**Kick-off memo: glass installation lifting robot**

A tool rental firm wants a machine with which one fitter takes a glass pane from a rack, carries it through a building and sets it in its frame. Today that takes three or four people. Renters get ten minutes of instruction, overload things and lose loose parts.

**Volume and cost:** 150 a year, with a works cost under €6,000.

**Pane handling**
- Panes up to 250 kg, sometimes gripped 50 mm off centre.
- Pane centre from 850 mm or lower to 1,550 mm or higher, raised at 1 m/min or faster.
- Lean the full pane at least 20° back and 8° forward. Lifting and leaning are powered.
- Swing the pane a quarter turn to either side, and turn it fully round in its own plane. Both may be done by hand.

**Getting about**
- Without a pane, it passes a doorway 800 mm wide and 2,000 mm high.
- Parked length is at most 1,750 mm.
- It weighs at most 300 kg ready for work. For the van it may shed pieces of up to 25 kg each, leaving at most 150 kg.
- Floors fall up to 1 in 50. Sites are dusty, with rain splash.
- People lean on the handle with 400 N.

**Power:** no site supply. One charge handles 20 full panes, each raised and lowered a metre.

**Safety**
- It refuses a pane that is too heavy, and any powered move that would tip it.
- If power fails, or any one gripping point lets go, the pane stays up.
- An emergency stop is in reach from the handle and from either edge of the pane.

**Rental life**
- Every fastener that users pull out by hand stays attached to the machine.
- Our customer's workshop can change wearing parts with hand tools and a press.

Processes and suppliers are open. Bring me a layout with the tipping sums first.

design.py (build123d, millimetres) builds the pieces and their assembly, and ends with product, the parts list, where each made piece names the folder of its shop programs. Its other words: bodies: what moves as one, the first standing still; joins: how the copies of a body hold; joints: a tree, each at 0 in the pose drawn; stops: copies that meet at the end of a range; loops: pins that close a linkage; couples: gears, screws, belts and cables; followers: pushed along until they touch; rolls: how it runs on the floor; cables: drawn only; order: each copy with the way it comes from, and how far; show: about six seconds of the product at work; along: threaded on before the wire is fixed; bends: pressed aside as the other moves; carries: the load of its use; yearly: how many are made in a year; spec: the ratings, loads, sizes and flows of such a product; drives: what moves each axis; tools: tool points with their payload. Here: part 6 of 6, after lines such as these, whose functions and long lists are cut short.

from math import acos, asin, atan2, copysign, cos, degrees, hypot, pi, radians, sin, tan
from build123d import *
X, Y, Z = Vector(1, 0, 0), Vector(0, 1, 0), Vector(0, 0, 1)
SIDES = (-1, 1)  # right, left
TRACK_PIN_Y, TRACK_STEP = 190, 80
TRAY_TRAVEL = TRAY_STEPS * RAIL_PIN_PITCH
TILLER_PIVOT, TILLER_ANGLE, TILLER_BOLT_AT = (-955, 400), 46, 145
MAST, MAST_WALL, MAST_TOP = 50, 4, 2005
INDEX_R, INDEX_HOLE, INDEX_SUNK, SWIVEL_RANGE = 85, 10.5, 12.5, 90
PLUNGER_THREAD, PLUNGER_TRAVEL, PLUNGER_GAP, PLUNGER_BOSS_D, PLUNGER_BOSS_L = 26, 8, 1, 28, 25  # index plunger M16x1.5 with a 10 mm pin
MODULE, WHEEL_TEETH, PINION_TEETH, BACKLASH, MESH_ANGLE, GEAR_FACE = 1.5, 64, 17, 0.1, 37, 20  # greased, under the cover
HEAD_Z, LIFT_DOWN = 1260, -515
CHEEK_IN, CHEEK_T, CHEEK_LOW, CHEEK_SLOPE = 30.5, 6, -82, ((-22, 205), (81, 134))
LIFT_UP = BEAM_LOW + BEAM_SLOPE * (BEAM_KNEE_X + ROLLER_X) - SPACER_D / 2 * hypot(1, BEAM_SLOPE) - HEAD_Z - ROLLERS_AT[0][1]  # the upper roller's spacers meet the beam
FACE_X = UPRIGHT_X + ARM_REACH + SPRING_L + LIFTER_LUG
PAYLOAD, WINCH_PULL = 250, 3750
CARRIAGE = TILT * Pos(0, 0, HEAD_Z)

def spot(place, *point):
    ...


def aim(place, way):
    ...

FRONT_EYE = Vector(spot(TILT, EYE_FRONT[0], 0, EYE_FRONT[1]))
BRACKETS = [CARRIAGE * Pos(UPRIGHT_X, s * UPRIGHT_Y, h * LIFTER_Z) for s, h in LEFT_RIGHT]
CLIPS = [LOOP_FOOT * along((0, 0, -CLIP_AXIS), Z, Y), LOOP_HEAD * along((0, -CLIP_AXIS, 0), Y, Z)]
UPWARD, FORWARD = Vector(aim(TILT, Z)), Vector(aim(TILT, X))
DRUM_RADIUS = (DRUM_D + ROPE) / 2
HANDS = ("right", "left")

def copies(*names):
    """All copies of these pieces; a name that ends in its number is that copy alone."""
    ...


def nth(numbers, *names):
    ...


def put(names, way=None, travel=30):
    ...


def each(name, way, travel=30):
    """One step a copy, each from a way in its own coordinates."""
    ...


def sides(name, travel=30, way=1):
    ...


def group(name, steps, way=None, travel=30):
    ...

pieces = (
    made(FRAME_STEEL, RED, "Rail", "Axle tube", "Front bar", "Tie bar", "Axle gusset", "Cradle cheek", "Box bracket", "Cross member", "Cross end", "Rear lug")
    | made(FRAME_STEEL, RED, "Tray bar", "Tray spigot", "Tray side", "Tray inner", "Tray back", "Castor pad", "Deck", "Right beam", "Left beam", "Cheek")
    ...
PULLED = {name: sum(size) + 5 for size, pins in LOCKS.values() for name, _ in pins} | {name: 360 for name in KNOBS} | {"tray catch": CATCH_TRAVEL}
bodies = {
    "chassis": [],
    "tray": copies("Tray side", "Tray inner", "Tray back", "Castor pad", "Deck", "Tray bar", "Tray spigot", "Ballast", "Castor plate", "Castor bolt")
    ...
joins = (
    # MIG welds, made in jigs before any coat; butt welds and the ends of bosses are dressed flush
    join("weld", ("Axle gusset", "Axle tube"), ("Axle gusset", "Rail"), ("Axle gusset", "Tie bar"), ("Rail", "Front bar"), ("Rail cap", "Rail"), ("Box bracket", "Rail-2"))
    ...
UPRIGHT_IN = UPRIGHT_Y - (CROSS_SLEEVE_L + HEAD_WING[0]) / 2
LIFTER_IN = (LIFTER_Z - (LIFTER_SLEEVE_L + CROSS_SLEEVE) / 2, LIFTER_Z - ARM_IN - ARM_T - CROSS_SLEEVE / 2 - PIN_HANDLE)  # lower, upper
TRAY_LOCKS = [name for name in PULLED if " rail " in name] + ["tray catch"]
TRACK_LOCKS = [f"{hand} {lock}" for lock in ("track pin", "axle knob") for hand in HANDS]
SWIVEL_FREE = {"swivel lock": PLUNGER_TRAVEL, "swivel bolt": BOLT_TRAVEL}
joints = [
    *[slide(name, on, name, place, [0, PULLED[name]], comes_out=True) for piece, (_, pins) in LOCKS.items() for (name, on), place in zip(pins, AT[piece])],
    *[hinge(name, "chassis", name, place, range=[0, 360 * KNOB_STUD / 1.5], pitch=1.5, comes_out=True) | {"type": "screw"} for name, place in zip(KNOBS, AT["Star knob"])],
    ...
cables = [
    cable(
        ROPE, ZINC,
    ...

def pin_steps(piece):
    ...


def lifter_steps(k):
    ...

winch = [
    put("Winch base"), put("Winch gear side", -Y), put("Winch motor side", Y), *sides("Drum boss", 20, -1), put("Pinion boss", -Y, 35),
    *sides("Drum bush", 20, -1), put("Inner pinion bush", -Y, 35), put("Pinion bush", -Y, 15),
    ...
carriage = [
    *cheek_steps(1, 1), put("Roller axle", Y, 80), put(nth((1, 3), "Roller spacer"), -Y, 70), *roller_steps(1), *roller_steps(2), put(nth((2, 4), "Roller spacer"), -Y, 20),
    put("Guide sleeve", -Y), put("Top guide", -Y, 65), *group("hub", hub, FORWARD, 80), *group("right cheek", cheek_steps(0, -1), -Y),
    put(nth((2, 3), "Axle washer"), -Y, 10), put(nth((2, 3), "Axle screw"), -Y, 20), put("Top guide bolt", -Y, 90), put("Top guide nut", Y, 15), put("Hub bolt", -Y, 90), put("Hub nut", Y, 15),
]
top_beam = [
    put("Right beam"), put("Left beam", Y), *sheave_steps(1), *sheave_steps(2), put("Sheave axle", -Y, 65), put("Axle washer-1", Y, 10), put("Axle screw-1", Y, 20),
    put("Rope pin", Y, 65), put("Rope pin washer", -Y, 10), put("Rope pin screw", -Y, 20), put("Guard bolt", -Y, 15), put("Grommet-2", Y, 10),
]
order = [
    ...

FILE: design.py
    *group("winch", winch, -FORWARD), put("Winch washer", FORWARD, 10), put("Winch bolt", FORWARD, 48), put(["Pendant", "Pendant stop"], -FORWARD),
    *[put(nth(k + 1, "Cable clip", "Cable clip liner"), aim(place, Z), 10) for k, place in enumerate(CLIPS)], *each("Clip screw", Z, 20),
    *group("carriage", carriage, UPWARD, MAST_TOP - HEAD_Z - CHEEK_LOW + 20),
    *group("top beam", top_beam, UPWARD, 60), put("Beam bolt", -Y, 80), put("Beam nut", Y, 20),
    *[put(nth((k, k + 3), "Ballast"), Z, 80) for k in (1, 2, 3)],
    *group("crossbar", [put("Crossbar"), put("Crossbar boss", FORWARD, 45), put("Head plate", -FORWARD)], FORWARD, 80), put("Head washer", FORWARD, 35), put("Head nut", FORWARD, 30),
    *[step for k, s in enumerate(SIDES) for step in group(f"{HANDS[k]} upright", [put(f"Upright-{k + 1}"), put(f"Cross sleeve-{k + 1}", -FORWARD)], s * Y, 160)],
    *pin_steps("Cross pin"), *sides("Crossbar plug", 20),
    *[step for k in range(len(BRACKETS)) for step in lifter_steps(k)],
]

product = {
    "name": "Glass installation lifting robot, 250 kg",
    "yearly": 150,
    "pieces": pieces,
    "bodies": bodies,
    "joins": joins,
    "joints": joints,
    "stops": [
        {"joint": "tiller", "at": 0, "between": ["Tiller socket-1", "Tiller stop-1"]},
        {"joint": "tiller", "at": 90 - TILLER_ANGLE, "between": ["Tiller socket-1", "Tiller cover-1"]},
        *[{"joint": "swivel", "at": s * SWIVEL_RANGE, "between": ["Keeper sleeve-1", "Lower disc-1"]} for s in SIDES],
        {"joint": "lift", "at": LIFT_DOWN, "between": ["Cheek-1", "Mast pin-1"]},
        {"joint": "lift", "at": LIFT_UP, "between": ["Roller spacer-2", "Right beam-1"]},
        {"joint": "tray", "at": 0, "between": ["Tray side-1", "Rail-1"]},
        *[{"joint": f"{hand} stub axle", "at": at, "between": [f"Stub axle-{k + 1}", f"Star knob-{k + 3}"]} for k, hand in enumerate(HANDS) for at in (0, TRACK_STEP)],
        *[{"joint": f"{hand} upright", "at": -UPRIGHT_IN, "between": [f"Cross sleeve-{k + 1}", "Head plate-1"]} for k, hand in enumerate(HANDS)],
        *[{"joint": f"lower {hand} lifter", "at": -LIFTER_IN[0], "between": [f"Lifter sleeve-{2 * k + 1}", f"Cross sleeve-{k + 1}"]} for k, hand in enumerate(HANDS)],
        *[{"joint": f"upper {hand} lifter", "at": -LIFTER_IN[1], "between": [f"Lifter arm-{4 * k + 3}", f"Cross pin-{k + 1}"]} for k, hand in enumerate(HANDS)],
    ],
    "loops": [{"between": ["rod", "post"], "at": list(FRONT_EYE), "axis": list(Y)}],
    "followers": [{"joint": "swivel latch", "between": ["Swivel latch-1", "Actuator rod-1"], "toward": -1}],
    "bends": [["Rope leaf-1", "Rope coil-1"]],
    "couples": [
        {"follows": "drum", "drive": "lift", "ratio": degrees(1 / DRUM_RADIUS), "cable": True},
        {"follows": "pinion", "drive": "drum", "ratio": -WHEEL_TEETH / PINION_TEETH, "between": ["Pinion-1", "Gear wheel-1"]},
        *[{"follows": f"{end} roller", "drive": "lift", "between": [f"Roller-{k + 1}", "Mast-1"], "friction": True} for k, end in enumerate(("upper", "lower"))],
    ],
    "rolls": {"along": [1, 0, 0], "wheels": [[f"{hand} {kind}", f"{tyre}-{k + 1}"] for kind, tyre in (("wheel", "Tyre"), ("castor wheel", "Castor tyre")) for k, hand in enumerate(HANDS)]},
    "drives": [
        {"joint": "tilt", "by": ["Actuator case-1", "Actuator rod-1"], "rated": 2200, "peak": 2600, "speed": 1.2, "brake": True},
        # 35 N m through 64 : 17 teeth onto the drum, less a tenth for friction; the board's current limit sets the peak
        {"joint": "lift", "by": ["Winch motor-1", "Motor shaft-1"], "rated": WINCH_PULL, "peak": 5600, "speed": 20, "brake": True},
    ],
    "tools": [{"on": "Crossbar-1", "at": spot(CARRIAGE, FACE_X, 0, 0), "payload_kg": PAYLOAD}],
    "carries": [{"on": copies("Lifter body"), "newtons": round(9.81 * PAYLOAD)}],
    "cables": cables,
    "order": order,
    "show": [
        {"move": {lock: PULLED[lock] for lock in TRAY_LOCKS + TRACK_LOCKS}, "seconds": 0.3},
        {"move": {"tray": TRAY_TRAVEL, "right stub axle": TRACK_STEP, "left stub axle": TRACK_STEP}, "seconds": 0.6},
        {"move": {lock: 0 for lock in TRAY_LOCKS + TRACK_LOCKS}, "seconds": 0.3},
        {"move": {"roll": 300, "lift": -400, "tilt": 4}, "seconds": 0.9},
        {"move": {"lift": 0, "tilt": -10}, "seconds": 0.8},
        {"move": {"tilt": 0}, "seconds": 0.4},
        {"move": {"head lock": PLUNGER_TRAVEL, **SWIVEL_FREE}, "seconds": 0.2},
        {"move": {"head": 90, "swivel": 90}, "seconds": 1},
        {"move": {"roll": 600, "swivel": 0}, "seconds": 0.9},
        {"move": {"head lock": 0, "swivel lock": 0, "swivel bolt": 0}, "seconds": 0.2},
        {"move": {"lift": 430, "tilt": 6}, "seconds": 1},
    ],
    "spec": {
        "grams": 277000,
        "volts": 24,
        "work": [{"drive": "lift", "by": "motor", "out": "lift", "travel": round(LIFT_UP - LIFT_DOWN), "newtons": round(9.81 * PAYLOAD), "rated": WINCH_PULL}],
        # both hands leaning on the tiller, and the rated pane gripped 50 mm off its centre
        "loads": [{"on": "Handle bar-1", "newtons": 400, "way": [0, 0, -1]}, {"joint": "head", "newton_metres": 120}],
    },
}
